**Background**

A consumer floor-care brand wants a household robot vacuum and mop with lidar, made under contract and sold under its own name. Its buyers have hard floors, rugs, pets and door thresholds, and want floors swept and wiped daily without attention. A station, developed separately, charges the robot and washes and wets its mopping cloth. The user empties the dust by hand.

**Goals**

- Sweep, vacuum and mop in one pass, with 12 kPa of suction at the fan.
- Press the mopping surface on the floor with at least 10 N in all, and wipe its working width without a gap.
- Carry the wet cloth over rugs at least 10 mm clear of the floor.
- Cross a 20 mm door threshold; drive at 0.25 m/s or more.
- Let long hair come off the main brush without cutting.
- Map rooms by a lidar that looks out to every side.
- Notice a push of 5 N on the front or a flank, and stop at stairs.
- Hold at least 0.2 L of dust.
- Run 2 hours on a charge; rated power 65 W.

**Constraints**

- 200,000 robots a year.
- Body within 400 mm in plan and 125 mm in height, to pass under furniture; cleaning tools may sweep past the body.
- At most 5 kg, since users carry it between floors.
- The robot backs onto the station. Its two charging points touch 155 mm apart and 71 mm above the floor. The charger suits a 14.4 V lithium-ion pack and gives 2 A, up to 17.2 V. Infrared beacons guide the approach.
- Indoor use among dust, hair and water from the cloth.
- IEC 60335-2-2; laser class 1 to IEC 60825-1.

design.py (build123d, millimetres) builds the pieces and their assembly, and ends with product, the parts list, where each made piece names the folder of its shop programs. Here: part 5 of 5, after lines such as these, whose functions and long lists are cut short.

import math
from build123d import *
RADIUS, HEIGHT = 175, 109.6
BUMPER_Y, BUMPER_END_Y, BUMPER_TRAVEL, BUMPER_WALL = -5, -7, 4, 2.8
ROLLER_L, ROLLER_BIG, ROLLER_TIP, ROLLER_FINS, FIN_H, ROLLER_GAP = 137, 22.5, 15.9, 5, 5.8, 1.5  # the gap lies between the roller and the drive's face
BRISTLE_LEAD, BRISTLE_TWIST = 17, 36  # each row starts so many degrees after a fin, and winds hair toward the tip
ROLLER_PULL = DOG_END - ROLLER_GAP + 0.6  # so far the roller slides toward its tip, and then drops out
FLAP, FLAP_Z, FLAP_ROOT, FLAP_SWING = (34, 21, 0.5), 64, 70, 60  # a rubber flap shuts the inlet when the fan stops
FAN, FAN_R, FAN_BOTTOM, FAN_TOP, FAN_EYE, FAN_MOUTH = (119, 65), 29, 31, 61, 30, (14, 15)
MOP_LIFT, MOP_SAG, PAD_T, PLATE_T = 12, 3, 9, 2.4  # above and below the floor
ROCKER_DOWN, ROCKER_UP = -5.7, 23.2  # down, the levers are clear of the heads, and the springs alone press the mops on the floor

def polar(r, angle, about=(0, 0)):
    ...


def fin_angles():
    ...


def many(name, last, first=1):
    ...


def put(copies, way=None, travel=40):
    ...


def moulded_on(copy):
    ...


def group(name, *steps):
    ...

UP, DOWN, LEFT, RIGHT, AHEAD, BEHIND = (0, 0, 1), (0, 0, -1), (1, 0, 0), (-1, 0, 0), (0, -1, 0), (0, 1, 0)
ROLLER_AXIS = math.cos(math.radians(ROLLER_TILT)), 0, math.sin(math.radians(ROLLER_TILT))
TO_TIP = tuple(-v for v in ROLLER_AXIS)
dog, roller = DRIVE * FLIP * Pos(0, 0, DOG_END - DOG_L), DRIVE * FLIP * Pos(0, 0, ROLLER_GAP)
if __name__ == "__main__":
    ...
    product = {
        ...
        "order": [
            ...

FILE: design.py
            group("bumper", put("Bumper-1"), put("Fascia-1", AHEAD)), put(many("Bumper spring", 2), AHEAD), put("@bumper", AHEAD, 190), put(many("Strip screw", 6), DOWN),
            put("Battery pad-1", DOWN, 50), put("Battery-1", DOWN, 50), put("Battery cover-1", DOWN), put(many("Battery screw", 4), DOWN),
            group("roller", put("Roller core-1"), moulded_on("Roller fins-1"), put("Roller washer-1", ROLLER_AXIS),
                  *[put(row, [round(v, 3) for v in (roller * Pos(*polar(1, a + BRISTLE_LEAD + BRISTLE_TWIST / 2))).position - roller.position])
                    for row, a in zip(many("Bristle row", ROLLER_FINS), fin_angles())]),
            {"put": ["@roller"], "path": [[round(ROLLER_PULL * v, 3) for v in TO_TIP], [0, 0, -70]]},
            group("guard", put("Roller guard-1"), put("Floor lip-1", BEHIND)), put("@guard", DOWN),
            put("@left side brush", DOWN), put("@right side brush", DOWN), put(many("Brush screw", 2), DOWN),
            group("mops", put(many("Mop plate", 2)), put(many("Mop magnet", 2), UP), put(many("Mop pad", 2), DOWN)), put("@mops", DOWN),
            group("bin lid", put("Bin lid-1"), put("Bin seal-1", DOWN)), group("bin", put("Bin-1"), {"put": ["Inlet flap-1"], "path": [[0, -10, 0], [0, 0, 50]]}, put("Filter-1", UP, 50), put("@bin lid", UP)), put("@bin", UP, 80),
            group("lid", put("Lid-1"), put(many("Lid magnet", 4), DOWN)), put("@lid", UP)],
        "show": [
            {"move": {"lidar": 720, "fan": 3600, "roller": 720, "left side brush": -360, "right side brush": 360, "left mop": 360}, "seconds": 1.5, "steady": True},
            {"move": {"roll": 300, "lidar": 1800, "fan": 9000, "roller": 1800, "left side brush": -1080, "right side brush": 1080, "left mop": 1080}, "seconds": 2.5, "steady": True},
            {"move": {"bumper.slide": BUMPER_TRAVEL, "mop rocker": ROCKER_UP, "lidar": 2160}, "seconds": 1},
            {"move": {"roll": 150, "bumper.slide": 0, "caster": 180, "lidar": 2520}, "seconds": 1},
            {"move": {"mop rocker": 0, "lidar": 2880}, "seconds": 0.8}],
        "spec": {"size": [350, 355, HEIGHT], "grams": 4500, "volts": 14.4, "watts": 65, "run_hours": 2,
                 "work": [{"drive": "mop rocker", "by": "motor", "out": "left mop lift", "travel": MOP_LIFT + MOP_SAG, "newtons": 2, "rated": 800}],  # a wet pad, besides the springs
                 # Both flows are suction, so much below the room's pressure; the filter lies between them
                 "flows": [{"of": "air", "bar": 0.12, "in": [-53, -21, 50], "out": [-50, -62, 62], "open": {"inlet flap": FLAP_SWING}, "bore": 10},
                           {"of": "air", "bar": 0.12, "in": [59, -60, 73], "out": [*FAN, FAN_TOP - 2], "bore": 10}]}}
